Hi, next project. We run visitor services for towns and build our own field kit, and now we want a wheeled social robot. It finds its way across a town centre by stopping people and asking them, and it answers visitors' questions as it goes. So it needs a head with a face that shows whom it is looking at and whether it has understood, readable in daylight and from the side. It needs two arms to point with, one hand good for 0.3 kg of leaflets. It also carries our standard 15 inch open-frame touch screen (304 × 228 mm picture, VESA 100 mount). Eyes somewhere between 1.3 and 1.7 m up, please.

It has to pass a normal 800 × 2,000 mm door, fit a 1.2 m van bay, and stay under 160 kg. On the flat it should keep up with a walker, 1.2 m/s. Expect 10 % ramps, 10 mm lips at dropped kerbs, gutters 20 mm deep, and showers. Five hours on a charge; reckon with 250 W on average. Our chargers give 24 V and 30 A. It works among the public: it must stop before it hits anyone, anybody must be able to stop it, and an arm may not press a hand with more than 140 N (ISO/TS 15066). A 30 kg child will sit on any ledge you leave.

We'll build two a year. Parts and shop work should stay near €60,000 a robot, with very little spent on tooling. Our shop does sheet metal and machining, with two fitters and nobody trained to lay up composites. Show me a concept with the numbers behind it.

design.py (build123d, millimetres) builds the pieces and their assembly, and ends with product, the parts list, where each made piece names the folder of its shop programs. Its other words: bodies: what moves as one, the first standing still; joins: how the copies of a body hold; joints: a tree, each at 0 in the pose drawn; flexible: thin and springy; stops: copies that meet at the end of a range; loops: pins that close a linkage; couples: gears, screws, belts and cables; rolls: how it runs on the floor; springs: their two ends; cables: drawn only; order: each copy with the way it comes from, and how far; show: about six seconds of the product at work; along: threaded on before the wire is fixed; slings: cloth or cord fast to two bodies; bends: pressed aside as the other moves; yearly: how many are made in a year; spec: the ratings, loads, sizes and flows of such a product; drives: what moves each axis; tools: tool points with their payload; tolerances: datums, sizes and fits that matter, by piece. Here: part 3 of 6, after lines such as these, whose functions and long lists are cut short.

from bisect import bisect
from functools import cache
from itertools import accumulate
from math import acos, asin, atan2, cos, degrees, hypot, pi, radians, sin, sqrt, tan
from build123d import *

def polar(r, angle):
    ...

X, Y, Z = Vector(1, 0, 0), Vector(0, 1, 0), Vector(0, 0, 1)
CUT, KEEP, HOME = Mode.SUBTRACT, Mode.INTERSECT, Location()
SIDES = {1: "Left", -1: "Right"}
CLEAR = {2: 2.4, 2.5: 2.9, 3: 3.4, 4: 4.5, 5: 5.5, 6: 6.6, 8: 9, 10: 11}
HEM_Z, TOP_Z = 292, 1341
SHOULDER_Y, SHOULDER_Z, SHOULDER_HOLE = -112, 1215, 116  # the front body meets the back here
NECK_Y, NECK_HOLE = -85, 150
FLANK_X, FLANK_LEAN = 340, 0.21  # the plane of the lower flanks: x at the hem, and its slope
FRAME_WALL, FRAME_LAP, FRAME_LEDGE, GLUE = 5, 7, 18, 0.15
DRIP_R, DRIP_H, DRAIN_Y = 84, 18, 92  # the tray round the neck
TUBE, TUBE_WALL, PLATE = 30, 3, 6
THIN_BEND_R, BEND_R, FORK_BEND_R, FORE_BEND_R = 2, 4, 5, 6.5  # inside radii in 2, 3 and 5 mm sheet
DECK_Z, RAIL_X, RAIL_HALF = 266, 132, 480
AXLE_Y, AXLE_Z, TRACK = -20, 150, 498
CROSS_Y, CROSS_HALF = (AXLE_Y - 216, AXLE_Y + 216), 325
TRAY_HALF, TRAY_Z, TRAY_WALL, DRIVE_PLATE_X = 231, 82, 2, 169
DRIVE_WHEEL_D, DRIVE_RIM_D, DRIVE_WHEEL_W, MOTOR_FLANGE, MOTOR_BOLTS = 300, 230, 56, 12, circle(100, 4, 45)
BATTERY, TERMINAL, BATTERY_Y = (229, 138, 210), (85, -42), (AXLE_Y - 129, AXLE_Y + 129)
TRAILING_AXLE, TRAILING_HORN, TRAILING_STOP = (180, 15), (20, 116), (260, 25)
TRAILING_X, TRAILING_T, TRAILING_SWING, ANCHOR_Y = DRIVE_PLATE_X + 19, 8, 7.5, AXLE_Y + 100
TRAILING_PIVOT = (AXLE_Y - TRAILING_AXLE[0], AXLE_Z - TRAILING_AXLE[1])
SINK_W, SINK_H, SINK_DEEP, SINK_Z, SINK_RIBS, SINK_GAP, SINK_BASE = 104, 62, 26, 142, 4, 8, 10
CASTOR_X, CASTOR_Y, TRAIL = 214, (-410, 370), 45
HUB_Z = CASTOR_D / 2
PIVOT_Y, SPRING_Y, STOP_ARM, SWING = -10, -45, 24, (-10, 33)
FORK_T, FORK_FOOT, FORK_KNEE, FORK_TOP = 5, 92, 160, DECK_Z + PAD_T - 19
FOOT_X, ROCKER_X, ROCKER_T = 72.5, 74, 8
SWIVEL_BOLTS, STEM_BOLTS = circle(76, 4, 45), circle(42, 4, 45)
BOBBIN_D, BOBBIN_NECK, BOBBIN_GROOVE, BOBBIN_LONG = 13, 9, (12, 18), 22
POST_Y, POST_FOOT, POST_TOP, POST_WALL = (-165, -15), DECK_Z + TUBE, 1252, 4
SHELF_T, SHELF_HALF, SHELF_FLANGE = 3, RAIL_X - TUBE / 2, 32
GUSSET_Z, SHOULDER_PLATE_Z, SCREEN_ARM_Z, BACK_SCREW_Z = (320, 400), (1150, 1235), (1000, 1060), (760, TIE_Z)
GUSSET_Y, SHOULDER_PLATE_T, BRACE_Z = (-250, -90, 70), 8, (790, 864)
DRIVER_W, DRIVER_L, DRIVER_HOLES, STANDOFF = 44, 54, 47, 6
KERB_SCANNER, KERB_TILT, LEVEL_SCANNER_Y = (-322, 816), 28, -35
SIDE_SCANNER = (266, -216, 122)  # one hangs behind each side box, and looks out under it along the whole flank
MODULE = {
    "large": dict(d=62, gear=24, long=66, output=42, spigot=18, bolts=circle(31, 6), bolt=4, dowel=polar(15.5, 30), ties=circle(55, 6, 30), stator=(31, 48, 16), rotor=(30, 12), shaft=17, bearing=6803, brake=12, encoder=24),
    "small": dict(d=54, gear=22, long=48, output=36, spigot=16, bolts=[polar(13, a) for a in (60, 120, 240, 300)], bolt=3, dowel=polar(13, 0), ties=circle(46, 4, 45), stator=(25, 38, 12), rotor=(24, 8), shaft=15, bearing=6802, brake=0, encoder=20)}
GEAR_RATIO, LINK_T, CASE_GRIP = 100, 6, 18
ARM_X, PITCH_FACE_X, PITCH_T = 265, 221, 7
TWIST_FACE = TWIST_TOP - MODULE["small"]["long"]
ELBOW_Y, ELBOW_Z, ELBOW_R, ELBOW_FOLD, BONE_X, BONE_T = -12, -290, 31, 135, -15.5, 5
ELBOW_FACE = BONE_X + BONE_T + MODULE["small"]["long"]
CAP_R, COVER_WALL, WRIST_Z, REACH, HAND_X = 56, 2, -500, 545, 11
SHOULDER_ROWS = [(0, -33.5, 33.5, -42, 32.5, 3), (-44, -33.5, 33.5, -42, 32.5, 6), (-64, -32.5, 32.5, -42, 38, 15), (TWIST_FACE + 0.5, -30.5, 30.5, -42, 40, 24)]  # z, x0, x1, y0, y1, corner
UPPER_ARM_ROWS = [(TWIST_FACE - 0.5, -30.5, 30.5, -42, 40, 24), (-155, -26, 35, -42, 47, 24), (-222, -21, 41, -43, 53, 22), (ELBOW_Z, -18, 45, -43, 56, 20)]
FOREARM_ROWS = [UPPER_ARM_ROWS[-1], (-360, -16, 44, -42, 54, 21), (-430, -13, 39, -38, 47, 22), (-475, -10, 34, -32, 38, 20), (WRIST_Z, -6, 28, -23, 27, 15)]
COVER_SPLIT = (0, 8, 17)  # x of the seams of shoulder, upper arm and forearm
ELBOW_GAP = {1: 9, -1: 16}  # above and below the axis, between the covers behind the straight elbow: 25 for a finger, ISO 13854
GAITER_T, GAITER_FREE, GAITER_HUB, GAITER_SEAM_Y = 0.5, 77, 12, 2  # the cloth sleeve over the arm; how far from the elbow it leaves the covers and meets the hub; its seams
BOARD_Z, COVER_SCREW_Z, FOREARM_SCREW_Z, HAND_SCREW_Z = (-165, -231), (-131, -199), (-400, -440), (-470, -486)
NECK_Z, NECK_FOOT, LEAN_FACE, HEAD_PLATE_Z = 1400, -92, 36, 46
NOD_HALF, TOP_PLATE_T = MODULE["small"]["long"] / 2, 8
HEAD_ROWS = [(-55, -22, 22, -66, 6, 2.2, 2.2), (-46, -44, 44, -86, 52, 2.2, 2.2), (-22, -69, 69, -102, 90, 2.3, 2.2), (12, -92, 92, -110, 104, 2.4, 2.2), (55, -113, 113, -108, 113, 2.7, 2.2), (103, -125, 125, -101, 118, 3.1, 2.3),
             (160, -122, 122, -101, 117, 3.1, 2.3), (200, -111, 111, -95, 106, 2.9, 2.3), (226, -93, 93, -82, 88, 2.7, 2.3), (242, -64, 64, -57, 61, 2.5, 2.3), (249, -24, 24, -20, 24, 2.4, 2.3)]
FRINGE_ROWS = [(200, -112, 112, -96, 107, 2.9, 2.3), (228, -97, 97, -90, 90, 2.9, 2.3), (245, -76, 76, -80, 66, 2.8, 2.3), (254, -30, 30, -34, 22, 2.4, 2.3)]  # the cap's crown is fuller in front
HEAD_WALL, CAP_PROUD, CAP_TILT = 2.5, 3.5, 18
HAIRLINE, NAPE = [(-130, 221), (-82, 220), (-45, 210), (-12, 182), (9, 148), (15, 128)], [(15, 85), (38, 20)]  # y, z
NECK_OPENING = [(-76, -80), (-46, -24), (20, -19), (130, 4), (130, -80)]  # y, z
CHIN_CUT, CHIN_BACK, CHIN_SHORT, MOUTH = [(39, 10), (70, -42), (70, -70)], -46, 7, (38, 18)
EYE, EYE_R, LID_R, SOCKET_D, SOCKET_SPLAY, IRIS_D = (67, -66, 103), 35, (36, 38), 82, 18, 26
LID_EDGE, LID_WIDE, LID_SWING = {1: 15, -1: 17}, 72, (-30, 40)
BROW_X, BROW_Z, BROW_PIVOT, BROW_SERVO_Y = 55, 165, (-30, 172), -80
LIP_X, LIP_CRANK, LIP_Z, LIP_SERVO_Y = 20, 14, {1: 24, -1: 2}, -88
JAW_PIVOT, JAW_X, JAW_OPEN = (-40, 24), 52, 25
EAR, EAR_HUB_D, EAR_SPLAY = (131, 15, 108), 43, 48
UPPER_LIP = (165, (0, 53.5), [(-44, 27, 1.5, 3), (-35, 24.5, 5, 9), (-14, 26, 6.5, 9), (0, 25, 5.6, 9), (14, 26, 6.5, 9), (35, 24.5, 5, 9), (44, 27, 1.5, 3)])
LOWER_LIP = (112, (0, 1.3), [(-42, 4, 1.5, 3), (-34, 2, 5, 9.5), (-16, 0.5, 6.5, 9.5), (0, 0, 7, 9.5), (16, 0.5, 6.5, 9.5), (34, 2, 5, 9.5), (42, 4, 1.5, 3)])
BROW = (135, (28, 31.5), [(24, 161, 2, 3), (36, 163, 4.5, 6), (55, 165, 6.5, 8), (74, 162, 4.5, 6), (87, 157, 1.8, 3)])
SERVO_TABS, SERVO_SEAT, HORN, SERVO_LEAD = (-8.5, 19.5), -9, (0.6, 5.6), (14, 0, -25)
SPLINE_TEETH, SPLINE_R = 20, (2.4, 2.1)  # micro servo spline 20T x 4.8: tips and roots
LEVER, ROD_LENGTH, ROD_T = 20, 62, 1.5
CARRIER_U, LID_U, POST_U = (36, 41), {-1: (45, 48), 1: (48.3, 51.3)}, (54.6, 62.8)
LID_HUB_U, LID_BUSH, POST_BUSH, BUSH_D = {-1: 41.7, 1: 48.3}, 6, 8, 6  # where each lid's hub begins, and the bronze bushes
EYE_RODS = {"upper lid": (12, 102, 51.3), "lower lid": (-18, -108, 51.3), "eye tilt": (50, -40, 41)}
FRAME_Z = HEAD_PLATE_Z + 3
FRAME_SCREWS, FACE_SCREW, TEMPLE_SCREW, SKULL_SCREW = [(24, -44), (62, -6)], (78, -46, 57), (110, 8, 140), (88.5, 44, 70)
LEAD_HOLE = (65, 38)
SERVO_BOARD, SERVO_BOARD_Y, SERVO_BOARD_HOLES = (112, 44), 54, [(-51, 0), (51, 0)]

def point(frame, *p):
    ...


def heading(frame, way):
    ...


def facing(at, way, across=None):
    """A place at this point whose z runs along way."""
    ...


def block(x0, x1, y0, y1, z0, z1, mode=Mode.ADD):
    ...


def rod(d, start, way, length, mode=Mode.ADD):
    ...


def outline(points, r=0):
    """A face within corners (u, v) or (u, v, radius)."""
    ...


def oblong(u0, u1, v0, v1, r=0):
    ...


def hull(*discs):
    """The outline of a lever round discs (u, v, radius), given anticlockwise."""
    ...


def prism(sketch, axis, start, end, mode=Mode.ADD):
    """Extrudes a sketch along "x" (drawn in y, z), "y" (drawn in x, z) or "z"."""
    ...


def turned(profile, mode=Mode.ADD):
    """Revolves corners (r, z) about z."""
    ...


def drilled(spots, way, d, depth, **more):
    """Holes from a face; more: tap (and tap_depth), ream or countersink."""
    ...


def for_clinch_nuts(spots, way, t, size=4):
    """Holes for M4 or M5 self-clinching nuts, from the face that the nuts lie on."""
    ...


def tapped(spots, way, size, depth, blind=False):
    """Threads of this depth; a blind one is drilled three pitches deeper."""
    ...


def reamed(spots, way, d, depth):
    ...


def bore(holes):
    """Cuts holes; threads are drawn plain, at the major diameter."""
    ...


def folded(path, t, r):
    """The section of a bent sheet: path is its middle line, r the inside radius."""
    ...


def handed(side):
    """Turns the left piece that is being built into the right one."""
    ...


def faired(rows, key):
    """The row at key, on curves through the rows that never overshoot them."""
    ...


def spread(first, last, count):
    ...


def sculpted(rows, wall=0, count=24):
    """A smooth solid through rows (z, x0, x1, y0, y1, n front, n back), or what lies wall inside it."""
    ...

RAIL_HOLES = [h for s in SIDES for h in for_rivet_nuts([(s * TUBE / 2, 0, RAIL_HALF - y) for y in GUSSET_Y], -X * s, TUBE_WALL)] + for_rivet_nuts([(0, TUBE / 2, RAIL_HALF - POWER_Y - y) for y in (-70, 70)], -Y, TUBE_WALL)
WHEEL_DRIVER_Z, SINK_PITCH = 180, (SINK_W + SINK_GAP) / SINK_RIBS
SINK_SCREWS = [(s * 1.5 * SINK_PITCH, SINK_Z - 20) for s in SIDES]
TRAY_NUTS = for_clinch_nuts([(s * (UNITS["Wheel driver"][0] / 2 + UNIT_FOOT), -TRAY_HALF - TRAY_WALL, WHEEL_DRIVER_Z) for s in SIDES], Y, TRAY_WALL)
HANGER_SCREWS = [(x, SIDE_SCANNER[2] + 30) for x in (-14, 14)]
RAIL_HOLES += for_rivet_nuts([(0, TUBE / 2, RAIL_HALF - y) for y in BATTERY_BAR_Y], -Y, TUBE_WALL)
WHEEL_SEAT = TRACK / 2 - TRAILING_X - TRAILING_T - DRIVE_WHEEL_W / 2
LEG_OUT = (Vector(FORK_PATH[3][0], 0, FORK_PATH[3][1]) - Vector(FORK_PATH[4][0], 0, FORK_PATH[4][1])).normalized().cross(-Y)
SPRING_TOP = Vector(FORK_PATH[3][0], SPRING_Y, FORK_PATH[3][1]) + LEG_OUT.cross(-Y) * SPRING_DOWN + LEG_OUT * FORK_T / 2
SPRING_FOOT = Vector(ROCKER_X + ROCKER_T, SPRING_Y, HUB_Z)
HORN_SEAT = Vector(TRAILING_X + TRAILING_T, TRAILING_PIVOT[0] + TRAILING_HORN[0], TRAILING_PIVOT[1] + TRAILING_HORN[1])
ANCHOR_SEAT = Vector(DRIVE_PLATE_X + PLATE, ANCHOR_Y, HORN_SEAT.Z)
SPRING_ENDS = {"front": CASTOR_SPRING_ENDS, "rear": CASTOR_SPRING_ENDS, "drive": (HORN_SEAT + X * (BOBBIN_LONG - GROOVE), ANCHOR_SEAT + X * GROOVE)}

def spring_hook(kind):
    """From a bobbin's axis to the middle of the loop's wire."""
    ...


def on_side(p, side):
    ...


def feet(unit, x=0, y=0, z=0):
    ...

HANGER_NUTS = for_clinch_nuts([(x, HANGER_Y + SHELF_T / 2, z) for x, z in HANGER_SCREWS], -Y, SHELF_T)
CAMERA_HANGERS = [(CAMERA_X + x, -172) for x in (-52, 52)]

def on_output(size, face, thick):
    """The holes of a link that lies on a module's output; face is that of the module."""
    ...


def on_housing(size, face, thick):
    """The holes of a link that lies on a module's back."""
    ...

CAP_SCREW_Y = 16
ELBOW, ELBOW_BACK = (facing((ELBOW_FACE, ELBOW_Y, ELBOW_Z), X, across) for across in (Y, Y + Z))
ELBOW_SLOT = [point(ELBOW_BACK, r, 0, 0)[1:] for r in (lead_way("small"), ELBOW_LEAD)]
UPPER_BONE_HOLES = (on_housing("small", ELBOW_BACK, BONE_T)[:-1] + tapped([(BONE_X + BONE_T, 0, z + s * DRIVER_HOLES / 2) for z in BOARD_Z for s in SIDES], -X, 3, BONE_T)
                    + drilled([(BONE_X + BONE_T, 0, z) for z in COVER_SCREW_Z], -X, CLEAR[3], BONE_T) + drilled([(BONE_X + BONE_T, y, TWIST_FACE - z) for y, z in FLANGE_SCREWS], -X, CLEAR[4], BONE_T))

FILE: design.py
FORE_PATH = [(ELBOW_FACE + BONE_T / 2, ELBOW_Z + 22), (ELBOW_FACE + BONE_T / 2, -332), (HAND_X + 3 + BONE_T / 2, -378), (HAND_X + 3 + BONE_T / 2, WRIST_Z + 6)]
FORE_BONE_HOLES = on_output("small", ELBOW, BONE_T) + drilled([(HAND_X + 3 + BONE_T, 2, z) for z in FOREARM_SCREW_Z + HAND_SCREW_Z], -X, CLEAR[3], BONE_T)


@cache
def make_upper_bone(side):
    with BuildPart() as bone:
        prism(outline([(-21, TWIST_FACE - LINK_T - 1, 3), (-21, -150), (-19, ELBOW_Z + ELBOW_GAP[1] + 3.5), (24, ELBOW_Z + ELBOW_GAP[1] + 3.5, 6), (24, -140, 40), (21, TWIST_FACE - LINK_T - 1, 3)]), "x", BONE_X, BONE_X + BONE_T)
        rod(55, (BONE_X, ELBOW_Y, ELBOW_Z), X, BONE_T)
        prism(hull(*((*p, 3) for p in ELBOW_SLOT)), "x", BONE_X, BONE_X + BONE_T, CUT)
        bore(UPPER_BONE_HOLES)
        handed(side)
    return bone.part


@cache
def make_fore_bone(side):
    with BuildPart() as bone:
        prism(folded(FORE_PATH, BONE_T, FORE_BEND_R), "y", -40, 30)
        with BuildSketch() as shape:
            add(outline([(ELBOW_Y - 6, ELBOW_Z), (ELBOW_Y - 6, -385, 40), (-8, WRIST_Z + 6, 4), (12, WRIST_Z + 6, 4), (12, ELBOW_Z - 30, 30), (ELBOW_Y + 18, ELBOW_Z)]))
            with Locations((ELBOW_Y, ELBOW_Z)):
                Circle(21)
        prism(shape.sketch, "x", 0, 50, KEEP)
        bore(FORE_BONE_HOLES)
        handed(side)
    return bone.part


def limb(rows, wall=0, ruled=False):
    """The outside of an arm cover, or with wall its room."""
    return Solid.make_loft([(Pos(Z * z) * oblong(x0 + wall, x1 - wall, y0 + wall, y1 - wall, max(r - wall, 1))).faces()[0].outer_wire() for z, x0, x1, y0, y1, r in rows], ruled)


def half_of(x, outer):
    block(x + 0.1 * outer, 80 * outer, -80, 80, -600, 80, KEEP)


def cover_bosses(skin, spots, outer, inner_x, outer_x, seat):
    """Bosses for tapping screws that come from the torso's side: they end at inner_x and outer_x, and the heads bear at seat."""
    for y, z in spots:
        add(Solid.make_cylinder(4.5, 70, Plane((outer_x if outer > 0 else inner_x, y, z), z_dir=X * outer)) & skin)
        if outer > 0:
            rod(2.3, (outer_x, y, z), X, 14, CUT)
        else:
            rod(3.2, (inner_x, y, z), -X, 60, CUT)
            rod(6, (seat, y, z), -X, 60, CUT)


SHOULDER_SCREWS = [(-35, -74), (33, -74)]


@cache
def make_shoulder_cover(side, outer):
    with BuildPart() as whole:
        add(limb(SHOULDER_ROWS, ruled=True))
        revolve(oblong(*SHOULDER_ROWS[0][1:]) & oblong(0, 50, -50, 50), Axis((0, 0, 0), -Y), 180)
    with BuildPart() as cover:
        add(whole.part)
        add(limb([*SHOULDER_ROWS[:-1], (TWIST_FACE - 1, *SHOULDER_ROWS[-1][1:])], COVER_WALL + 0.1, True), mode=CUT)
        rod(MODULE["large"]["d"] + 0.02, (0, -39.9, 0), Y, 80, CUT)
        rod(64, (0, -39.9, 0), Y, 7.4, CUT)
        half_of(COVER_SPLIT[0], outer)
        for y, z in SHOULDER_SCREWS:
            with BuildPart():
                rod(9, (0.1 * outer, y, z), X * outer, 40)
                add(whole.part, mode=KEEP)
            rod(2.3 if outer > 0 else 3.2, (0, y, z), X * outer, 8, CUT)
            if outer < 0:
                rod(6, (-3, y, z), -X, 40, CUT)
        handed(side)
    return cover.part


def elbow_wedge(up, inset):
    """The side of the elbow that one link's cover has: the fold stays free in front, and a finger's gap behind."""
    lean = radians((180 - ELBOW_FOLD) / 2 - 0.5)
    apex, rear = (ELBOW_Y + inset * (1 - sin(lean)) / cos(lean), ELBOW_Z + up * inset), ELBOW_Z + up * (ELBOW_GAP[up] + inset)
    return outline([apex, (apex[0] + 15, rear), (100, rear), (100, ELBOW_Z + up * 260), (apex[0] - 260 * tan(lean), ELBOW_Z + up * 260)])


@cache
def elbow_link(up, wall):
    """The upper arm's (up = 1) or the forearm's cover as one solid, or with wall its room."""
    rows = [list(r) for r in (UPPER_ARM_ROWS if up > 0 else FOREARM_ROWS)]
    rows[0 if up > 0 else -1][0] += up * bool(wall)
    x0, x1 = (rows[-1][1] + wall, ELBOW_FACE - 1.6) if up > 0 else (ELBOW_FACE - 1, rows[0][2] - wall)
    with BuildPart() as solid:
        add(limb(rows, wall))
        prism(elbow_wedge(up, 0.5 + wall), "x", -60, 60, KEEP)
        rod(2 * ELBOW_R + 1.2, (x1 if up > 0 else x0, ELBOW_Y, ELBOW_Z), X * up, 70, CUT)
        with BuildPart():
            rod(2 * (ELBOW_R - wall), (x0 - 0.2 if up > 0 else x0 - bool(wall), ELBOW_Y, ELBOW_Z), X, x1 - x0 + 0.2 + bool(wall))
    return solid.part


@cache
def make_upper_arm_cover(side, outer):
    with BuildPart() as cover:
        add(elbow_link(1, 0))
        add(elbow_link(1, COVER_WALL), mode=CUT)
        half_of(COVER_SPLIT[1], outer)
        cover_bosses(limb(UPPER_ARM_ROWS, 1), [(0, z) for z in COVER_SCREW_Z], outer, BONE_X, BONE_X + BONE_T, BONE_X - 2)
        handed(side)
    return cover.part


@cache
def make_forearm_cover(side, outer):
    with BuildPart() as cover:
        add(elbow_link(-1, 0))
        add(elbow_link(-1, COVER_WALL), mode=CUT)
        half_of(COVER_SPLIT[2], outer)
        cover_bosses(limb(FOREARM_ROWS, 1), [(2, z) for z in FOREARM_SCREW_Z], outer, HAND_X + 3, HAND_X + 3 + BONE_T, HAND_X + 1)
        handed(side)
    return cover.part


def gaiter_rows(way):
    """The sleeve lies on the covers from the twist joint to the wrist, and stands off them over the elbow's hub, which its front half (way = -1) wraps."""
    halves = []
    for up, cover, end in ((1, UPPER_ARM_ROWS, TWIST_FACE - 2), (-1, FOREARM_ROWS, WRIST_Z + 1)):
        skin, rows = limb(cover), []
        for z in spread(end, ELBOW_Z + up * GAITER_HUB, 18):
            size, corner = (Pos(Z * z) * oblong(-80, 80, -80, 80) & skin).bounding_box(), faired(cover[::-1], z)[-1] - 0.6
            off = max(GAITER_FREE - abs(z - ELBOW_Z), 0) / (GAITER_FREE - GAITER_HUB)
            rows.append((z, size.min.X - 1.6 * off, size.max.X + 3.2 * off, size.min.Y - 0.4 * off, size.max.Y + 0.4 * off, corner + (2 - corner) * off * (way < 0)))
        halves += rows[::up]
    return halves


def gaiter_pad(way, beyond=10):
    """The shape that a half is set over: it runs on past both cuffs."""
    top, *_, foot = rows = gaiter_rows(way)
    return limb([(top[0] + beyond, *top[1:]), *rows, (foot[0] - beyond, *foot[1:])], -0.1, True)


@cache
def make_elbow_gaiter(side, way):  # one half of the sleeve: knitted stretch cloth that closes the elbow against fingers; its seams and cuffs are left out
    rows = gaiter_rows(way)
    with BuildPart() as gaiter:
        add(limb(rows, -GAITER_T - 0.1, True))
        add(limb(rows, -0.1, True), mode=CUT)
        block(-80, 80, 80 * way, GAITER_SEAM_Y, -600, 0, KEEP)
        handed(side)
    return gaiter.part


@cache
def make_hand():  # drawn from the wrist
    with BuildPart() as hand:
        add(sculpted([(-REACH - WRIST_Z, -3, 3, -7, 7, 2.2, 2.2), (-41, -7, 7, -14, 14, 2.4, 2.4), (-28, -11, 11, -21, 21, 2.6, 2.6), (-12, -13, 13, -22, 22, 2.8, 2.8), (-0.5, -13, 13, -20, 20, 2.8, 2.8)], count=12))
        block(-7, 3, -9, 9, -2, 36)
        bore(drilled([(3, 0, z - WRIST_Z) for z in HAND_SCREW_Z], -X, 2.3, 10))
    return hand.part


CAP_SCREW_X = PITCH_FACE_X - ARM_X + 3.5


@cache
def make_shoulder_cap():
    first = PITCH_FACE_X - ARM_X - 0.4
    with BuildPart() as cap:
        rod(2 * CAP_R, (first, 0, 0), X, 24 - first)
        fillet(cap.edges().group_by(Axis.X)[-1], 5)
        prism(outline([(24, 20), (60, 20), (60, -70), (-43, -70)]), "y", -60, 60, CUT)
        prism(outline([(-45, -70), (45, -70), (45, 15), (42.6, 33, 3), (-42.6, 33, 3), (-45, 15)]), "x", -50, 30, CUT)
        block(-50, 30, -42, 42, 0, 35, CUT)
        with BuildPart(mode=CUT):
            rod(2 * (CAP_R - 2.5), (-35.5, 0, 0), X, 55)
            block(-50, 30, -36, 36, 30, 60, KEEP)
        block(first, -35.5, -21, 21, 24, 40)
        for y in (-CAP_SCREW_Y, CAP_SCREW_Y):
            rod(CLEAR[3], (CAP_SCREW_X, y, 24), Z, 40, CUT)
            rod(6, (CAP_SCREW_X, y, 32), Z, 40, CUT)
    return cap.part


# ======== Shoulder and neck plates

TOP_SCREW_Y = (-165, -60, -15)
SHOULDER_PLATE_SCREWS = [(y, z) for y in POST_Y for z in SHOULDER_PLATE_Z]


def pitch_on_plate(side):
    return Pos(side * SHOULDER_Y, SHOULDER_Z, SHOULDER_PLATE_T + MODULE["large"]["long"]) * Rot(0, 0, 90 - 90 * side)


def shoulder_plate_holes(side):
    return on_housing("large", pitch_on_plate(side), SHOULDER_PLATE_T) + drilled([(side * y, z, SHOULDER_PLATE_T) for y, z in SHOULDER_PLATE_SCREWS], -Z, CLEAR[5], SHOULDER_PLATE_T) + tapped([(side * y, POST_TOP, SHOULDER_PLATE_T / 2) for y in TOP_SCREW_Y], -Y, 4, 9, True)


@cache
def make_shoulder_plate(side):
    with BuildPart() as plate:
        prism(oblong(side * (POST_Y[0] - 15), side * (POST_Y[1] + 15), SHOULDER_PLATE_Z[0] - 14, POST_TOP, 3), "z", 0, SHOULDER_PLATE_T)
        bore(shoulder_plate_holes(side))
    return plate.part


PAN_FACE = Pos(0, NECK_Y, NECK_Z + NECK_FOOT)
TOP_SCREWS = [(s * (RAIL_X + TUBE / 2 + SHOULDER_PLATE_T / 2), y, POST_TOP + TOP_PLATE_T) for s in SIDES for y in TOP_SCREW_Y]
TOP_PLATE_HOLES = on_housing("small", PAN_FACE, TOP_PLATE_T) + drilled(TOP_SCREWS, -Z, CLEAR[4], TOP_PLATE_T) + drilled([(*p, POST_TOP + TOP_PLATE_T) for p in CAMERA_HANGERS], -Z, CLEAR[3], TOP_PLATE_T)


@cache
def make_top_plate():
    with BuildPart() as plate:
        prism(oblong(-159, 159, POST_Y[0] - 15, POST_Y[1] + 15, 8), "z", POST_TOP, POST_TOP + TOP_PLATE_T)
        bore(TOP_PLATE_HOLES)
    return plate.part


@cache
def make_drip_tray():  # bedded on the top plate round the neck, it catches the rain that comes through the neck's opening
    d = MODULE["small"]["d"] + 0.3
    with BuildPart() as tray:
        prism(hull((0, 0, DRIP_R), (0, DRAIN_Y, 10)), "z", 0, DRIP_H)
        prism(hull((0, 0, DRIP_R - 2), (0, DRAIN_Y, 8)), "z", 2, DRIP_H, CUT)
        rod(d + 4, (0, 0, 0), Z, DRIP_H)
        rod(d, (0, 0, 0), Z, DRIP_H, CUT)
        rod(8, (0, DRAIN_Y, 0), -Z, 14)
        rod(5, (0, DRAIN_Y, 2), -Z, 16, CUT)
    return tray.part


# ======== Face mechanism

@cache
def make_servo_case():
    with BuildPart() as case:
        prism(oblong(-6, 17, -6, 6, 1), "z", -25, 0)
        block(-10.5, 21.5, -6, 6, SERVO_SEAT, SERVO_SEAT + 2)
        bore(drilled([(x, 0, SERVO_SEAT) for x in SERVO_TABS], Z, 2.4, 2) + drilled([(0, 0, 0)], -Z, 6.1, 5.1))
    return case.part


SERVO_THREAD = tapped([(0, 0, 4)], -Z, 2, 6)


def spline_section(play):
    return outline([polar(SPLINE_R[k % 2] + play, 180 * k / SPLINE_TEETH) for k in range(2 * SPLINE_TEETH)])


@cache
def make_servo_output():
    with BuildPart() as output:
        rod(6, (0, 0, -5), Z, 5.3)
        prism(spline_section(0), "z", 0, 4)
        bore(SERVO_THREAD)
    return output.part


def servo_seat(at, deep=6, pilot=6):
    """Cuts the window and the pilot holes for a servo into the wall under its tabs."""
    extrude(at * Pos(Z * SERVO_SEAT) * oblong(-6.2, 17.2, -6.2, 6.2), amount=deep, dir=heading(at, -Z), mode=CUT)
    bore(drilled([point(at, x, 0, SERVO_SEAT) for x in SERVO_TABS], heading(at, -Z), 1.7, pilot))


def horn_socket(at, screw=True):
    extrude(at * spline_section(0.05), amount=4, dir=heading(at, Z), mode=CUT)
    if screw:
        rod(2.2, point(at, 0, 0, 0), heading(at, Z), HORN[1] + 0.01, CUT)


def eye_servo(name):
    """A servo of the left eye, from the eye's centre; its output points to the nose."""
    way, _, face = EYE_RODS[name]
    return facing((HORN[1] - face, *polar(ROD_LENGTH, way)), -X, Y)


def other_side(at):
    """The place of a servo in the right half of the head."""
    flip = lambda v: (-v[0], v[1], v[2])
    return facing(flip(point(at, 0, 0, 0)), flip(heading(at, Z)), flip(heading(at, X)))


PAN_SERVO = facing((0, 0, 20), Z, Y)
BROW_SERVO = facing((EYE[0] + HORN[1] - CARRIER_U[1], *BROW_PIVOT), -X, Y)
STEM_SERVO = facing((BROW_X, BROW_SERVO_Y, BROW_Z), -Y, Z)
JAW_SERVO = facing((JAW_X + HORN[0], *JAW_PIVOT), -X, Y)
EAR_SERVO = facing((100.4, *EAR[1:]), X, -Z)
TURN_SERVO = facing((0, 0, 12.5), Z, -X)


def lip_servo(up, side):
    return facing((side * LIP_X, LIP_SERVO_Y, LIP_Z[up]), -Y, X * side)


@cache
def make_crank():
    with BuildPart() as crank:
        prism(hull((0, 0, 4.5), (LEVER, 0, 3.5)), "z", *HORN)
        horn_socket(HOME)
        rod(1.6, (LEVER, 0, 0), Z, 6, CUT)
    return crank.part


@cache
def make_push_rod():
    with BuildPart() as link:
        prism(hull((0, 0, 3.2), (ROD_LENGTH, 0, 3.2)), "z", 0, ROD_T)
        bore(ROD_HOLES)
    return link.part


ROD_HOLES = reamed([(0, 0, 0), (ROD_LENGTH, 0, 0)], Z, 3.03, ROD_T)

@cache
def make_eyeball():  # drawn about its centre, and open behind
    with BuildPart() as ball:
        Sphere(EYE_R)
        Sphere(EYE_R - 2.5, mode=CUT)
        rod(10, point(PAN_SERVO, 0, 0, HORN[0]), Z, 12.5)
        rod(IRIS_D + 4, (0, -24, 0), -Y, 7)
        block(-40, 40, 12, 40, -40, 40, CUT)
        rod(IRIS_D + 0.1, (0, -28, 0), -Y, 10, CUT)
        rod(14.2, (0, -20, 0), -Y, 10, CUT)
        horn_socket(PAN_SERVO)
        rod(4.6, point(PAN_SERVO, 0, 0, HORN[1]), Z, 12, CUT)
    return ball.part


@cache
def make_eye_camera():
    with BuildPart() as camera:
        rod(IRIS_D, (0, 0, 28), Z, 8)
        Sphere(EYE_R, mode=KEEP)
        rod(14, (0, 0, 19), Z, 9)
        rod(11, (0, 0, EYE_R - 1), Z, 2, CUT)
    return camera.part


@cache
def make_eye_carrier(side):
    inner, outer = (-u for u in CARRIER_U)
    with BuildPart() as carrier:
        prism(hull((0, 0, 6.5), (39, 6.5, 4.5)), "x", outer, inner)
        prism(hull((0, 0, 6), (*polar(LEVER, EYE_RODS["eye tilt"][1]), 3.5)), "x", outer, inner)
        block(inner, 8.5, 37, 43, 3, 11)
        block(-8.5, 8.5, -12.5, 40, 5, 11)
        servo_seat(PAN_SERVO)
        bore(drilled([(outer, 0, 0)], X, 2.1, 5) + drilled([(outer, *polar(LEVER, EYE_RODS["eye tilt"][1]))], X, 1.6, 5))
        handed(side)
    return carrier.part


def sector(r0, r1, first, last):
    with BuildSketch() as sketch:
        Circle(r1)
        if r0:
            Circle(r0, mode=CUT)
        add(outline([(0, 0), *(polar(2 * r1, a) for a in spread(first, last, 2))]), mode=KEEP)
    return sketch.sketch


@cache
def make_lid(side, up):
    edge, (near, far), lever = 180 - up * LID_EDGE[up], LID_U[up], polar(LEVER, EYE_RODS["upper lid" if up > 0 else "lower lid"][1])
    with BuildPart() as lid:
        Sphere(LID_R[1], rotation=(0, 90, 0))
        block(-35.5, 37, -50, 50, -50, 50, KEEP)
        prism(sector(0, 50, edge, edge - up * LID_WIDE), "x", -40, 40, KEEP)
        prism(sector(9, 15, edge - up * 2, edge - up * 40), "x", -far, -32)
        Sphere(LID_R[0], rotation=(0, 90, 0), mode=CUT)
        prism(sector(0, 15, edge - up * 2, edge - up * 40), "x", -far, -near)
        prism(hull((0, 0, 5.5), (*lever, 3.5)), "x", -far, -near)
        rod(9.4, (-LID_HUB_U[up], 0, 0), -X, LID_BUSH)
        rod(6.8, (-LID_U[1][1], *lever), X, 5)
        bore(drilled([(-55, 0, 0)], X, BUSH_D + 0.05, 15) + drilled([(-55, *lever)], X, 1.6, 11))
        handed(side)
    return lid.part


@cache
def make_eye_frame(side):
    x, y, z = EYE
    lids, tilt = (x - EYE_RODS[name][2] + HORN[1] - SERVO_SEAT for name in ("upper lid", "eye tilt"))
    ear = point(EAR_SERVO, 0, 0, SERVO_SEAT)[0]
    temple, _, top = TEMPLE_SCREW
    with BuildPart() as frame:
        prism(outline([(1, -50), (88, -50), (ear, -30), (ear, 28), (1, 28)], 2), "z", FRAME_Z, FRAME_Z + 4)
        prism(outline([(y, z - 4), (y + 28, z - 4), (y + 26, FRAME_Z + 2), (y + 42, FRAME_Z + 2), (y + 40, z + 4, 4), (y, z + 4)]), "x", 1, x - POST_U[1] + 4.5)
        block(0.5, x - POST_U[1], y - 6, y + 6, z - 6, z + 6, CUT)
        rod(11, (x - POST_U[1], y, z), X, POST_U[1] - POST_U[0])
        block(x - POST_U[1], x - POST_U[1] + 4.5, y, y + 8, z - 4, z + 4)
        prism(oblong(y + 46, y + 87, FRAME_Z + 2, z + 22), "x", lids, lids + 6)
        block(lids + 3, tilt + 6, y + 62, y + 87, z + 21, z + 27)
        prism(outline([(y + 62, z + 22), (y + 87, z + 22), (y + 66, z + 79, 5), (y + 22, z + 79, 5), (y + 27, z + 39.5), (y + 46, z + 36)]), "x", tilt, tilt + 6)
        prism(outline([(-2, FRAME_Z + 2), (28, FRAME_Z + 2), (28, 60), (SKULL_SCREW[1], 64), (SKULL_SCREW[1], 76), (26, 84), (26, 123, 4), (4, 123, 4)]), "x", ear - 6, ear)
        rod(9, SKULL_SCREW, -Y, 12)
        block(FACE_SCREW[0] - 7, FACE_SCREW[0] + 8, FACE_SCREW[1] - 4, FACE_SCREW[1] + 8, FRAME_Z, FACE_SCREW[2] + 6)
        prism(outline([(ear - 6, 90), (ear, 90), (ear, 119), (temple - 7, top - 7), (temple + 5, top - 7), (temple + 5, top + 6), (temple - 10, top + 6), (ear - 6, 128)]), "y", 0, TEMPLE_SCREW[1])
        for p in FRAME_SCREWS:
            rod(8, (*p, FRAME_Z), Z, 10)
        for at in (*(Pos(*EYE) * eye_servo(name) for name in EYE_RODS), BROW_SERVO, EAR_SERVO):
            servo_seat(at)
        bore(drilled([(0, y, z)], X, BUSH_D + 0.05, 20) + drilled([(*p, FRAME_Z) for p in FRAME_SCREWS], Z, 2.3, 10) + drilled([FACE_SCREW, TEMPLE_SCREW], -Y, 3.2, 8) + drilled([FACE_SCREW], Y, 6.4, 8) + drilled([SKULL_SCREW], -Y, 2.3, 10))
        handed(side)
    return frame.part


@cache
def make_brow_carrier(side):
    x, seat = point(BROW_SERVO, 0, 0, HORN[1])[0], BROW_SERVO_Y - SERVO_SEAT
    with BuildPart() as carrier:
        rod(10, (x, *BROW_PIVOT), X, HORN[1] - HORN[0])
        prism(outline([(BROW_PIVOT[0], BROW_PIVOT[1] - 4), (BROW_PIVOT[0], BROW_PIVOT[1] + 4), (seat, 184), (seat, 157)]), "x", x, x + 4)
        prism(outline([(x, 157), (BROW_X - 9, 152.5), (BROW_X + 9, 152.5), (BROW_X + 9, 189), (BROW_X - 9, 189), (x, 184)]), "y", seat, seat + 6)
        horn_socket(BROW_SERVO)
        servo_seat(STEM_SERVO)
        handed(side)
    return carrier.part


@cache
def make_brow_stem():
    with BuildPart() as stem:
        rod(9, (0, 0, HORN[0]), Z, 6)
        rod(5, (0, 0, 6), Z, 14)
        block(-1.5, 1.5, -2, 2, 20, 25.5)
        horn_socket(HOME, screw=False)
    return stem.part


LIP_PIN = {1: 27.5, -1: 23.5}  # how far each lip's pins reach from the servo
PIN_D, PIN_HEAD = 3, 4.4


def lip_pin(at, play=0):
    """A pin 14 long whose tip is at this place; the lip is buttoned over its head."""
    r, head = PIN_D / 2 + play, PIN_HEAD / 2 + play
    return at * Solid.revolve((Plane.XZ * outline([(0, -14), (r, -14), (r, -2.4), (head, -2.2), (head, -1.2), (0.6 * head, play), (0, play)])).face(), 360, Axis.Z)


@cache
def make_lip_crank(up):
    with BuildPart() as crank:
        prism(hull((0, 0, 4.2), (LIP_CRANK, 0, 3)), "z", HORN[0], HORN[1])
        rod(PIN_D, (LIP_CRANK, 0, HORN[1]), Z, LIP_PIN[up] - HORN[1] - 5)
        add(lip_pin(Pos(LIP_CRANK, 0, LIP_PIN[up])))
        horn_socket(HOME)
    return crank.part


LIP_WALL = LIP_SERVO_Y - SERVO_SEAT
JAW_SEAT = reamed([(-62, *JAW_PIVOT)], X, 10.03, 5)  # the bearing is bonded in


@cache
def make_mouth_frame():
    hanger = point(JAW_SERVO, 0, 0, SERVO_SEAT)[0]
    with BuildPart() as frame:
        prism(outline([(-62, -32), (-62, -54), (-45, LIP_WALL), (45, LIP_WALL), (hanger + 6, -54), (hanger + 6, -16), (hanger - 6, -16), (hanger - 14, -32)]), "z", HEAD_PLATE_Z - 4, HEAD_PLATE_Z)
        block(-44, 44, LIP_WALL, LIP_WALL + 6, LIP_Z[1] - 8.5, HEAD_PLATE_Z - 2)
        block(hanger, hanger + 6, -53, -16, JAW_PIVOT[1] - 9, HEAD_PLATE_Z - 2)
        prism(outline([(JAW_PIVOT[0] - 8, JAW_PIVOT[1] - 8, 6), (JAW_PIVOT[0] + 8, JAW_PIVOT[1] - 8, 6), (JAW_PIVOT[0] + 8, HEAD_PLATE_Z - 2), (JAW_PIVOT[0] - 13, HEAD_PLATE_Z - 2)]), "x", -62, -JAW_X - 5)
        for at in (JAW_SERVO, lip_servo(1, 1), lip_servo(1, -1)):
            servo_seat(at)
        bore(JAW_SEAT + drilled([(s * FRAME_SCREWS[0][0], FRAME_SCREWS[0][1], HEAD_PLATE_Z) for s in SIDES], -Z, 3.2, 4))
    return frame.part


CHIN_SCREWS = [(s * 8, LIP_WALL + 6, -15) for s in SIDES]


@cache
def make_jaw_frame():
    with BuildPart() as frame:
        prism(outline([(-JAW_X, 10.5), (-JAW_X, -6.5), (-20, -7), (-14, -21), (14, -21), (20, -7), (JAW_X, -6.5), (JAW_X, 10.5)]), "y", LIP_WALL, LIP_WALL + 6)
        for s in SIDES:
            prism(hull((LIP_WALL + 6, 1, 5.5), (*JAW_PIVOT, 5)), "x", s * (JAW_X - 2.5) - 2.5, s * (JAW_X - 2.5) + 2.5)
            servo_seat(lip_servo(-1, s))
        horn_socket(JAW_SERVO)
        rod(8, (-JAW_X, *JAW_PIVOT), X, 8)
        bore(drilled([(-JAW_X, *JAW_PIVOT)], X, 2.3, 8) + drilled(CHIN_SCREWS, -Y, 3.2, 6))
    return frame.part


@cache
def make_ear_hub():  # drawn about the axis that the ear turns on; it holds that servo and the microphone
    raise_at = Pos(-Vector(EAR)) * EAR_SERVO
    with BuildPart() as hub:
        rod(EAR_HUB_D, (-24, 0, 0), X, 17.5)
        rod(10, point(raise_at, 0, 0, HORN[0]), X, 7)
        turned([(0, -15), (14, -15, 4), (14, 12.5, 2), (0, 12.5)])
        block(-21.7, 10.7, -6.2, 6.2, 12.5 + SERVO_SEAT, 30, CUT)
        servo_seat(TURN_SERVO, 16.3, 12)
        horn_socket(raise_at)
        rod(4.6, point(raise_at, 0, 0, HORN[1]), X, 42, CUT)
        for s in SIDES:
            rod(6.1, (1, s * 15, -7), -Y * s, 6, CUT)
        block(-25, 2.5, -9.1, 9.1, -8.2, -5.8, CUT)  # the leads' ways
        block(-25, -11, -2.5, 2.5, -18.5, -7, CUT)
    return hub.part


EAR_PEGS = (-5, 11)


@cache
def make_ear_stem():  # drawn on its servo, the ear's way along x
    with BuildPart() as stem:
        rod(9, (0, 0, HORN[0]), Z, HORN[1] - HORN[0])
        block(0, 18, -1.5, 1.5, HORN[0], HORN[1])
        prism(oblong(15.5, 27, -23, HORN[1], 2), "y", -1.5, 1.5)
        horn_socket(HOME)
        bore(drilled([(21.5, -2, z - 12.5) for z in EAR_PEGS], Y, 4, 4))
    return stem.part


# ======== What is seen of the head

@cache
def skull(depth=0):
    return sculpted(HEAD_ROWS, depth)


def hair(shift):
    """The side view of what the skull cap covers."""
    with BuildSketch() as sketch:
        with BuildLine():
            line = Spline([(y + shift, z + shift) for y, z in HAIRLINE], tangents=[(1, 0), (0, -1)])
            nape = Spline([(y + shift, z + shift) for y, z in NAPE], tangents=[(0, -1), (0, -1)])
            Line(line @ 1, nape @ 0)
            Polyline(nape @ 1, (NAPE[-1][0] + shift, -90), (150, -90), (150, 280), (HAIRLINE[0][0] + shift, 280), line @ 0)
        make_face()
    return sketch.sketch


def chin_outline(grow, top):
    half = [(CHIN_CUT[0][0] + grow, top), *((x + grow, z) for x, z in CHIN_CUT[bool(top <= CHIN_CUT[0][1]):])]
    return outline(half + [(-x, z) for x, z in half[::-1]])


def crank_slots(up):
    for s in SIDES:
        with BuildSketch() as slot:
            SlotArc(Edge.make_three_point_arc(*((s * (LIP_X + polar(LIP_CRANK, a)[0]), LIP_Z[up] + polar(LIP_CRANK, a)[1]) for a in (-46, 0, 46))), PIN_HEAD + 0.4)
        prism(slot.sketch, "y", -125, -95, CUT)


def lip_peg(up):
    radius, (_, centre), rows = UPPER_LIP if up > 0 else LOWER_LIP
    return Vector(0, centre - radius, rows[3][1])


def middle_pin(up, play=0):
    return lip_pin(facing(lip_peg(up) - Y * 6, -Y), play)


def middle_peg(up):
    """It holds the lip's middle on the shell."""
    add(split(middle_pin(up), Plane(lip_peg(up) + Y * 3, z_dir=-Y), mode=Mode.PRIVATE))


@cache
def make_face_shell():
    splay = radians(SOCKET_SPLAY)
    with BuildPart() as face:
        add(skull())
        with Locations(facing((0, -108, 52), (0, 0.3, 1))):
            with BuildPart(mode=Mode.PRIVATE) as nose:
                revolve(Plane.XZ * (hull((0, 0, 17), (0, 58, 6)) & oblong(0, 30, -30, 80)), Axis.Z)
            add(scale(nose.part, (1.35, 1, 1), mode=Mode.PRIVATE))
        add(skull(HEAD_WALL), mode=CUT)
        for s in SIDES:
            with BuildPart():
                rod(8, (s * FACE_SCREW[0], FACE_SCREW[1] - 4, FACE_SCREW[2]), -Y, 50)
                block(s * (TEMPLE_SCREW[0] - 4.5), s * 130, -13, 0, TEMPLE_SCREW[2] - 5, TEMPLE_SCREW[2] + 5)
                add(skull(1), mode=KEEP)
        prism(hair(0), "x", -140, 140, CUT)
        prism(outline(NECK_OPENING), "x", -140, 140, CUT)
        prism(chin_outline(0.8, MOUTH[1]), "y", -130, CHIN_BACK + 1, CUT)
        crank_slots(1)
        for s in SIDES:
            rod(SOCKET_D, (s * EYE[0], *EYE[1:]), (s * sin(splay), -cos(splay), 0), 70, CUT)
            rod(EAR_HUB_D + 1.5, (s * 100, *EAR[1:]), X * s, 40, CUT)
            prism(hull((s * BROW_X, BROW_Z - 6, 3.2), (s * BROW_X, BROW_Z + 19, 3.2)), "y", -120, -85, CUT)
            bore(drilled([(s * FACE_SCREW[0], FACE_SCREW[1] - 4, FACE_SCREW[2]), (s * TEMPLE_SCREW[0], 0, TEMPLE_SCREW[2])], -Y, 2.3, 11))
        middle_peg(1)
    return face.part


@cache
def make_chin():
    with BuildPart() as chin:
        add(skull())
        add(skull(HEAD_WALL), mode=CUT)
        prism(chin_outline(0, CHIN_CUT[0][1]), "y", -130, CHIN_BACK, KEEP)
        prism(Pos(X * -CHIN_SHORT) * outline(NECK_OPENING), "x", -140, 140, CUT)  # its rear rim is cut back to clear the neck's yoke
        with BuildPart():
            block(-13, 13, -120, LIP_WALL, -20, -10)
            add(skull(1), mode=KEEP)
        crank_slots(-1)
        middle_peg(-1)
        bore(drilled([(x, LIP_WALL, z) for x, _, z in CHIN_SCREWS], -Y, 2.3, 10))
    return chin.part


SKULL_SEAT = SKULL_SCREW[1] + 3


@cache
def make_skull_cap():  # drawn tilted, as it is printed
    with BuildPart() as cap:
        add(sculpted(HEAD_ROWS[:7] + FRINGE_ROWS, -CAP_PROUD))
        add(skull(-1), mode=CUT)
        for s in SIDES:
            with BuildPart():
                rod(10, (s * SKULL_SCREW[0], *SKULL_SCREW[1:]), Y, 60)
                add(skull(-2.2), mode=KEEP)
        prism(hair(0.5), "x", -140, 140, KEEP)
        prism(outline(NECK_OPENING), "x", -140, 140, CUT)
        for s in SIDES:
            rod(EAR_HUB_D + 1.5, (s * 100, *EAR[1:]), X * s, 40, CUT)
            rod(3.2, (s * SKULL_SCREW[0], *SKULL_SCREW[1:]), Y, 10, CUT)
            rod(6.4, (s * SKULL_SCREW[0], SKULL_SEAT, SKULL_SCREW[2]), Y, 60, CUT)
        add(cap.part, rotation=(-CAP_TILT, 0, 0), mode=Mode.REPLACE)
    return cap.part


def soft_back(feature):
    radius, centre, _ = feature
    return Solid.make_cylinder(radius, 120, Plane((*centre, feature[2][0][1] - 60), x_dir=Y, z_dir=Z))


def soft_feature(feature):
    """A half-round bead of silicone along the face."""
    radius, (cx, cy), rows = feature
    sections = []
    for x in spread(rows[0][0], rows[-1][0], 16):
        z, high, thick = faired(rows, x)
        sections.append(Wire.make_ellipse(high, thick + 0.5, Plane((x, cy - sqrt(radius ** 2 - (x - cx) ** 2) + 0.5, z), x_dir=Z, z_dir=X)))
    add(Solid.make_loft(sections))
    add(soft_back(feature), mode=CUT)


def lip_sockets(up):
    """The corners turn on their pins; the middle grips its peg."""
    return [lip_pin(facing((s * (LIP_X + LIP_CRANK), LIP_SERVO_Y - LIP_PIN[up], LIP_Z[up]), -Y), 0.05) for s in SIDES] + [middle_pin(up, -0.1)]


def brow_socket():
    return [Solid.make_box(3.5, 12, 2.6, Plane((BROW_X - 1.75, BROW_SERVO_Y - 25.7, BROW_Z - 1.3)))]


@cache
def make_lip(up):
    with BuildPart() as lip:
        soft_feature(UPPER_LIP if up > 0 else LOWER_LIP)
        add(lip_sockets(up), mode=CUT)
    return lip.part


@cache
def make_brow(side):
    with BuildPart() as brow:
        soft_feature(BROW)
        add(brow_socket(), mode=CUT)
        handed(side)
    return brow.part


@cache
def make_ear(side):  # drawn on its flat back, from the axis that it turns on
    with BuildPart() as ear:
        prism(outline([(5, -39, 8), (26, -36, 11), (40, 16, 25), (36, 47, 14), (5, 41, 10), (5, 14, 4), (15, 14, 3), (15, -16.5, 3), (5, -16.5, 4)]), "z", 0, 9)
        fillet(ear.edges().group_by(Axis.Z)[-1], 3)
        with Locations((23, 28, 17)):
            Sphere(12, mode=CUT)
        for v in EAR_PEGS:
            with Locations((21.5, v, 0)):  # buttoned through the stem
                add(Solid.revolve((Plane.XZ * outline([(0, 0), (2.2, 0), (2.2, -3), (3, -3), (3, -3.8), (1.5, -5.5), (0, -5.5)])).face(), 360, Axis.Z))
        handed(side)
    return ear.part


HEAD_BACK = LEAN_FACE + MODULE["small"]["long"]
HEAD_PLATE_PATH = [(-60, HEAD_PLATE_Z + 1.5), (HEAD_BACK + 1.5, HEAD_PLATE_Z + 1.5), (HEAD_BACK + 1.5, -29)]
LEAN_ON_PLATE = facing((0, LEAN_FACE, 0), -Y, -Z)
HUB_NUTS = for_clinch_nuts(feet("Head hub", 0, SERVO_BOARD_Y, FRAME_Z), -Z, 3)
HEAD_PLATE_HOLES = (on_housing("small", LEAN_ON_PLATE, 3) + drilled([(s * x, y, FRAME_Z) for s in SIDES for x, y in FRAME_SCREWS], -Z, CLEAR[3], 3)
                    + tapped([(x, SERVO_BOARD_Y + y, FRAME_Z) for x, y in SERVO_BOARD_HOLES], -Z, 3, 3) + HUB_NUTS)


@cache
def make_head_plate():
    half = [(28, 90), (28, 76, 3), (58, 76, 8), (86, 30, 10), (86, -30, 10), (66, -56, 10)]
    with BuildPart() as plate:
        prism(folded(HEAD_PLATE_PATH, 3, BEND_R), "x", -90, 90)
        prism(outline(half + [(-x, *rest) for x, *rest in half[::-1]]), "z", -40, 60, KEEP)
        prism(outline([(-28, -28, 27), (28, -28, 27), (28, 30), (95, 30), (95, 60), (-95, 60), (-95, 30), (-28, 30)]), "y", -70, 100, KEEP)
        bore(HEAD_PLATE_HOLES + drilled([(s * LEAD_HOLE[0], LEAD_HOLE[1], FRAME_Z) for s in SIDES], -Z, 12, 3))
    return plate.part


@cache
def make_grommet():
    with BuildPart() as grommet:
        turned([(4.6, -4), (5.8, -4), (6.2, -3), (6.2, 0), (7.2, 0), (7.2, 1.2, 0.5), (4.6, 1.2, 0.5)])
    return grommet.part


@cache
def make_servo_board():
    wide, deep = SERVO_BOARD
    with BuildPart() as board:
        prism(oblong(-wide / 2, wide / 2, -deep / 2, deep / 2, 2), "z", 0, 1.6)
        bore(drilled([(*p, 0) for p in SERVO_BOARD_HOLES], Z, 3.2, 1.6))
    return board.part


# ======== Where each copy lies, with what it moves, and how it goes in

PLACES, BODIES = {}, {"base": []}
JOINS, JOINTS, DRIVES, COUPLES, LOOPS, STOPS, SPRINGS, BENDS, SLINGS, CABLES, ORDER = ([] for _ in range(11))


def put(piece, at=HOME, body="base"):
    PLACES.setdefault(piece, []).append(at)
    copy = f"{piece}-{len(PLACES[piece])}"
    BODIES.setdefault(body, []).append(copy)
    return copy


def fit(steps, copies, way=None, travel=0, frame=HOME):
    """A step of the order: the copies come from this way."""
    steps.append({"put": [copies] if isinstance(copies, str) else copies} | ({"from": heading(frame, way), "travel": travel} if way else {}))
    return copies


def group(steps, name, inner, way=None, travel=0, frame=HOME):
    """What is built aside, and then comes from this way."""
    steps.append({"group": name, "steps": inner})
    fit(steps, "@" + name, way, travel, frame)


def screws(steps, piece, spots, out, body="base", frame=HOME, travel=0):
    """Screws whose heads bear on the spots and face out."""
    return fit(steps, [put(piece, frame * facing(p, out), body) for p in spots], out, travel or float(piece.rpartition("x")[2]) + 1, frame)


def set_nuts(steps, piece, holder, frame, holes, body="base"):
    """Sets rivet nuts, clinch nuts or inserts in these holes of a copy."""
    for along in dict.fromkeys(h["along"] for h in holes):
        out = -Vector(along)
        for nut in fit(steps, [put(piece, frame * facing(h["at"], out), body) for h in holes if h["along"] == along], out, 13 if "Rivet" in piece else 5, frame):
            join(nut, holder, "crimp" if "Rivet" in piece else "press")


def join(a, b, how):
    JOINS.append([a, b, how])


def hinge(name, on, moves, frame, axis, span=None, **more):
    JOINTS.append({"name": name, "type": "hinge", "on": on, "moves": moves, "at": point(frame, 0, 0, 0), "axis": heading(frame, axis)} | ({"range": span} if span else {}) | more)


def bearing(number, at, inner_body, outer_body):
    return [put(f"Bearing {number} inner ring", at, inner_body), put(f"Bearing {number} outer ring", at, outer_body)]


def on_flank(side):
    return Plane((side * (FLANK_X + GLUE), 0, HEM_Z), x_dir=Y * side, z_dir=(side, 0, FLANK_LEAN)).location


def mount_unit(steps, name, at, body="base"):
    copy = fit(steps, put(name, at, body), Z, 12, at)
    screws(steps, "Button screw M4x8", feet(name, z=2), Z, body, at)
    return copy


def mount_board(steps, piece, at, holes, body="base"):
    fit(steps, [put("Board spacer", at * Pos(x, y, 0), body) for x, y in holes], Z, 10, at)
    copy = fit(steps, put(piece, at * Pos(Z * STANDOFF), body), Z, 10, at)
    screws(steps, "Cap screw M3x12", [(x, y, STANDOFF + 1.6) for x, y in holes], Z, body, at)
    return copy


def mount_driver(steps, at, body="base"):
    return mount_board(steps, "Joint driver board", at, [(0, s * DRIVER_HOLES / 2) for s in SIDES], body)


# The weldment: MIG fillets
crosses = fit(ORDER, [put("Cross tube", facing((-CROSS_HALF, y, DECK_Z - TUBE / 2), X, Y)) for y in CROSS_Y])
rail_places = {s: facing((s * RAIL_X, RAIL_HALF, DECK_Z + TUBE / 2), -Y, X) for s in SIDES}
rails = fit(ORDER, [put("Long tube", at) for at in rail_places.values()], Z, 20)
castor_places = [Pos(0, y, DECK_Z) * Rot(0, 0, 180 * end) for end, y in enumerate(CASTOR_Y)]
castor_plates = fit(ORDER, [put("Castor plate", at) for at in castor_places], -Z, 20)
for y, castor_plate in zip(CASTOR_Y, castor_plates):
    for pad in fit(ORDER, [put("Swivel pad", Pos(s * CASTOR_X, y, DECK_Z)) for s in SIDES], Z, 20):
        join(pad, castor_plate, "weld")
drive_plates = fit(ORDER, [put("Drive plate", facing((s * (DRIVE_PLATE_X + PLATE / 2) - PLATE / 2, AXLE_Y, AXLE_Z), X, Y)) for s in SIDES], -Z, 40)
pan = []
tray = fit(pan, put("Battery tray", Pos(0, AXLE_Y, 0)))
for frame in fit(pan, [put("Battery frame", Pos(0, y, TRAY_Z + TRAY_WALL)) for y in BATTERY_Y], Z, 200):
    join(frame, tray, "weld")
group(ORDER, "battery tray", pan, -Z, 180)
JOINS += [[a, b, "weld"] for a in rails for b in crosses + castor_plates] + [[a, b, "weld"] for a in drive_plates for b in crosses] + [[tray, b, "weld"] for b in crosses + drive_plates]
for rail, (side, at) in zip(rails, rail_places.items()):
    set_nuts(ORDER, "Rivet nut M5", rail, at, [h for h in RAIL_HOLES if h["along"][0] != side])
set_nuts(ORDER, "Clinch nut M4", tray, Pos(0, AXLE_Y, 0), TRAY_NUTS)

wall_y = AXLE_Y - TRAY_HALF
fit(ORDER, put("Heat sink", facing((0, wall_y - TRAY_WALL, SINK_Z), -Y, X)), -Y, 20)
ORDER.append({"put": [put("Button screw M4x10", facing((x, wall_y, z), Y)) for x, z in SINK_SCREWS], "path": [(0, 60, 0), (0, 0, 200)]})
driver_at = facing((0, wall_y, WHEEL_DRIVER_Z), Y, X)
ORDER.append({"put": [put("Wheel driver", driver_at)], "path": [(0, 60, 0), (0, 0, 200)]})
ORDER.append({"put": [put("Button screw M4x8", driver_at * Pos(p)) for p in feet("Wheel driver", z=2)], "path": [(0, 60, 0), (0, 0, 200)]})

WHEELS = []


def led(copies, way, travel, frame, onward):
    """A step whose way in goes round corners."""
    path = [heading(frame, way * travel), *onward]
    ORDER.append({"put": copies, "path": path} if onward else {"put": copies, "from": heading(frame, way), "travel": travel})


def swivel(name, seat, body, steps, onward=()):
    """A housing with two bearings on a plate of the chassis, and in it the stem of what the steps have built."""
    inner = []
    housing = fit(inner, put("Swivel housing", seat))
    for z, way in ((0, -Z), (22, Z)):
        join(fit(inner, bearing(6204, seat * Pos(Z * z), body, "base"), way, 20, seat)[1], housing, "press")
        if z == 0:
            fit(inner, put("Swivel spacer", seat * Pos(Z * 14), body), Z, 25, seat)
    ORDER.append({"group": f"{name} swivel", "steps": inner})
    led([f"@{name} swivel"], Z, 14, seat, onward)
    led([put("Cap screw M6x16", seat * Pos(*p, 18)) for p in SWIVEL_BOLTS], Z, 36, seat, onward)
    group(ORDER, name, steps, -Z, 90, seat)
    for piece, z in (("Washer M16", 36), ("Lock nut M16", 39)):
        led([put(piece, seat * Pos(Z * z), body)], Z, 30, seat, onward)


def hook_spring(steps, piece, kind, at, side, across, first, second):
    low, high = (on_side(p, side) for p in SPRING_ENDS[kind])
    hook = (high - low).normalized() * spring_hook(kind)
    spring = fit(steps, put(piece, at * facing(low - hook, hook, across), second), X * side, 30, at)
    SPRINGS.append({"copy": spring, "from": [first, point(at, low - hook)], "to": [second, point(at, high + hook)]})


for (side, hand), drive_plate in zip(SIDES.items(), drive_plates):
    name, trailing, out, steps = f"{hand.lower()} wheel", f"{hand.lower()} trailing arm", X * side, []
    stem_at = facing((side * TRAILING_X, *TRAILING_PIVOT), -out, Y)
    fit(steps, put("Trailing arm", facing((side * (TRAILING_X + TRAILING_T / 2) - TRAILING_T / 2, *TRAILING_PIVOT), X, Y), trailing))
    fit(steps, put("Swivel stem", stem_at, trailing), -out, 10)
    screws(steps, "Button screw M6x16", [(*p, -TRAILING_T) for p in STEM_BOLTS], -Z, trailing, stem_at)
    out_of_tray = [(-60 * side, 70, 20), (0, 0, 280)]
    swivel(trailing, stem_at * Pos(Z * 11), trailing, steps, out_of_tray)
    stop_at = Pos(0, *TRAILING_STOP) * stem_at
    stop = put("Long stop buffer", stop_at, trailing)
    for copy in (stop, put("Long shoulder screw", stop_at, trailing)):
        led([copy], Z, 42, stop_at, out_of_tray)
    horn, anchor = on_side(HORN_SEAT, side), on_side(ANCHOR_SEAT, side)
    for seat, bobbin_at, body in ((horn, facing(horn + out * BOBBIN_LONG, -out), trailing), (anchor, facing(anchor, out), "base")):
        fit(ORDER, put("Spring bobbin", bobbin_at, body), out, 10)
        screws(ORDER, "Button screw M6x30", [seat + out * BOBBIN_LONG], out, body)
    hook_spring(ORDER, "Drive spring", "drive", HOME, side, Z, trailing, "base")
    hinge(trailing, "base", trailing, stem_at, Z * -side, [-TRAILING_SWING, TRAILING_SWING], holds_by="load")  # the spring holds it against the floor
    STOPS.extend({"joint": trailing, "at": s * TRAILING_SWING, "between": [drive_plate, stop]} for s in SIDES)

    at = facing((side * (TRAILING_X + TRAILING_T), AXLE_Y, AXLE_Z), out, Y * side)
    motor = [put("Wheel gear motor", at, trailing), put("Wheel motor shaft", at, name)]
    fit(ORDER, motor, Z, 230, at)
    screws(ORDER, "Cap screw M6x20", [(*p, MOTOR_FLANGE) for p in MOTOR_BOLTS], Z, trailing, at)
    _, tyre = fit(ORDER, [put(piece, at * Pos(Z * WHEEL_SEAT), name) for piece in ("Drive wheel", "Drive tyre")], Z, 60, at)
    fit(ORDER, put("Wheel washer", at * Pos(Z * (WHEEL_SEAT + 40)), name), Z, 10, at)
    screws(ORDER, "Wheel screw, thread lock", [(0, 0, WHEEL_SEAT + 43)], Z, name, at, 21)
    hinge(name, trailing, name, at, Z * side)
    DRIVES.append({"joint": name, "by": motor, "rated": 20, "peak": 40, "speed": 540, "brake": True})
    WHEELS.append([name, tyre])


side_scanners = {side: facing((side * SIDE_SCANNER[0], *SIDE_SCANNER[1:]), -Z, X) for side in SIDES}
for side, at in side_scanners.items():
    hanger_at, steps = Pos(X * side * SIDE_SCANNER[0]), []
    set_nuts(steps, "Clinch nut M4", fit(steps, put("Scanner hanger", hanger_at)), hanger_at, HANGER_NUTS)
    fit(steps, put("Laser scanner", at), -Z, 20)
    screws(steps, "Cap screw M3x8", [(x, 0, -SHELF_T) for x in (-20, 20)], -Z, frame=at)
    group(ORDER, f"{SIDES[side].lower()} side scanner", steps, -Z, 100)
    screws(ORDER, "Button screw M4x8", [(x, wall_y - TRAY_WALL, z) for x, z in HANGER_SCREWS], -Y, frame=hanger_at)


def castor(name, at):
    fork, arm, wheel = f"{name} fork", f"{name} rocker", f"{name} wheel"
    steps, rolling = [], []
    axle_at = at * facing((0, TRAIL, HUB_Z), X, Y)
    hub = fit(rolling, put("Castor hub", axle_at, wheel))
    tyre = fit(rolling, put("Castor tyre", axle_at, wheel), Z, 60, axle_at)
    join(tyre, hub, "glue")
    for side in SIDES:
        rings = fit(rolling, bearing(6201, axle_at * Pos(Z * (11 * side - 5)), arm, wheel), Z * side, 25, axle_at)
        join(rings[1], hub, "press")
        if side > 0:
            fit(rolling, put("Bearing spacer", axle_at * Pos(Z * -6), arm), -Z, 35, axle_at)
    fit(rolling, put("Castor axle", axle_at, arm), Z, 130, axle_at)
    for side in SIDES:
        fit(rolling, put("Axle spacer", at * facing((16 * side, TRAIL, HUB_Z), X * side), arm), X * side, 90, at)

    fit(steps, put("Castor fork", at, fork))
    stem = fit(steps, put("Swivel stem", at * Pos(Z * FORK_TOP), fork), Z, 10, at)
    screws(steps, "Button screw M6x12", [(*p, FORK_TOP - FORK_T) for p in STEM_BOLTS], -Z, fork, at)
    group(steps, wheel, rolling, Y, 200, at)
    for side in SIDES:
        out, inner = X * side, []
        rocker = fit(inner, put("Rocker", at * facing((side * (ROCKER_X + ROCKER_T / 2) - ROCKER_T / 2, PIVOT_Y, HUB_Z), X, Y), arm))
        join(fit(inner, put("Rocker bush", at * facing((side * (ROCKER_X - 1), PIVOT_Y, HUB_Z), out), arm), -out, 12, at), rocker, "press")
        fit(steps, put("Pivot shim", at * facing((side * FOOT_X, PIVOT_Y, HUB_Z), out), fork), out, 5, at)
        group(steps, f"{name} {SIDES[side].lower()} rocker", inner, out, 35, at)
        stop = fit(steps, put("Stop buffer", at * facing((side * FOOT_X, PIVOT_Y + STOP_ARM, HUB_Z), out), fork), out, 15, at)
        for piece, x in (("Thrust washer", 0), ("Disc spring", 1.5)):
            fit(steps, put(piece, at * facing((side * (ROCKER_X + ROCKER_T + x), PIVOT_Y, HUB_Z), out), fork), out, 5, at)
        fit(steps, [put("Shoulder screw", at * facing((side * FOOT_X, PIVOT_Y + y, HUB_Z), out), fork) for y in (0, STOP_ARM)], out, 30, at)
        fit(steps, [put("Lock nut M8", at * facing((side * (FOOT_X - FORK_T), PIVOT_Y + y, HUB_Z), -out), fork) for y in (0, STOP_ARM)], -out, 12, at)
        fit(steps, put("Lock nut M12", at * facing((side * (ROCKER_X + ROCKER_T), TRAIL, HUB_Z), out), arm), out, 20, at)
        for seat, way, body, long in ((SPRING_FOOT, X, arm, 30), (SPRING_TOP, LEG_OUT, fork, 35)):
            seat, way = on_side(seat, side), on_side(way, side)
            fit(steps, put("Spring bobbin", at * facing(seat, way), body), way, 10, at)
            screws(steps, f"Button screw M6x{long}", [seat + way * BOBBIN_LONG], way, body, at)
        fit(steps, put("Lock nut M6", at * facing(seat - way * FORK_T, -way), fork), -way, 10, at)
        hook_spring(steps, f"{name.split()[0].title()} castor spring", name.split()[0], at, side, Y, arm, fork)
    STOPS.extend({"joint": arm, "at": a, "between": [rocker, stop]} for a in SWING)

    swivel(name, at * Pos(Z * (FORK_TOP + 11)), fork, steps)
    hinge(f"{name} swivel", "base", fork, at, Z)
    hinge(arm, fork, arm, at * Pos(0, PIVOT_Y, HUB_Z), X, list(SWING), holds_by="load")  # the springs hold it against the floor
    hinge(wheel, arm, wheel, axle_at, Z)
    WHEELS.append([wheel, tyre])


for end, y in zip(("front", "rear"), CASTOR_Y):
    for side, hand in SIDES.items():
        castor(f"{end} {hand.lower()} castor", Pos(side * CASTOR_X, y, 0))

level_scanners = [at * facing((0, LEVEL_SCANNER_Y, -PLATE), -Z, X) for at in castor_places]
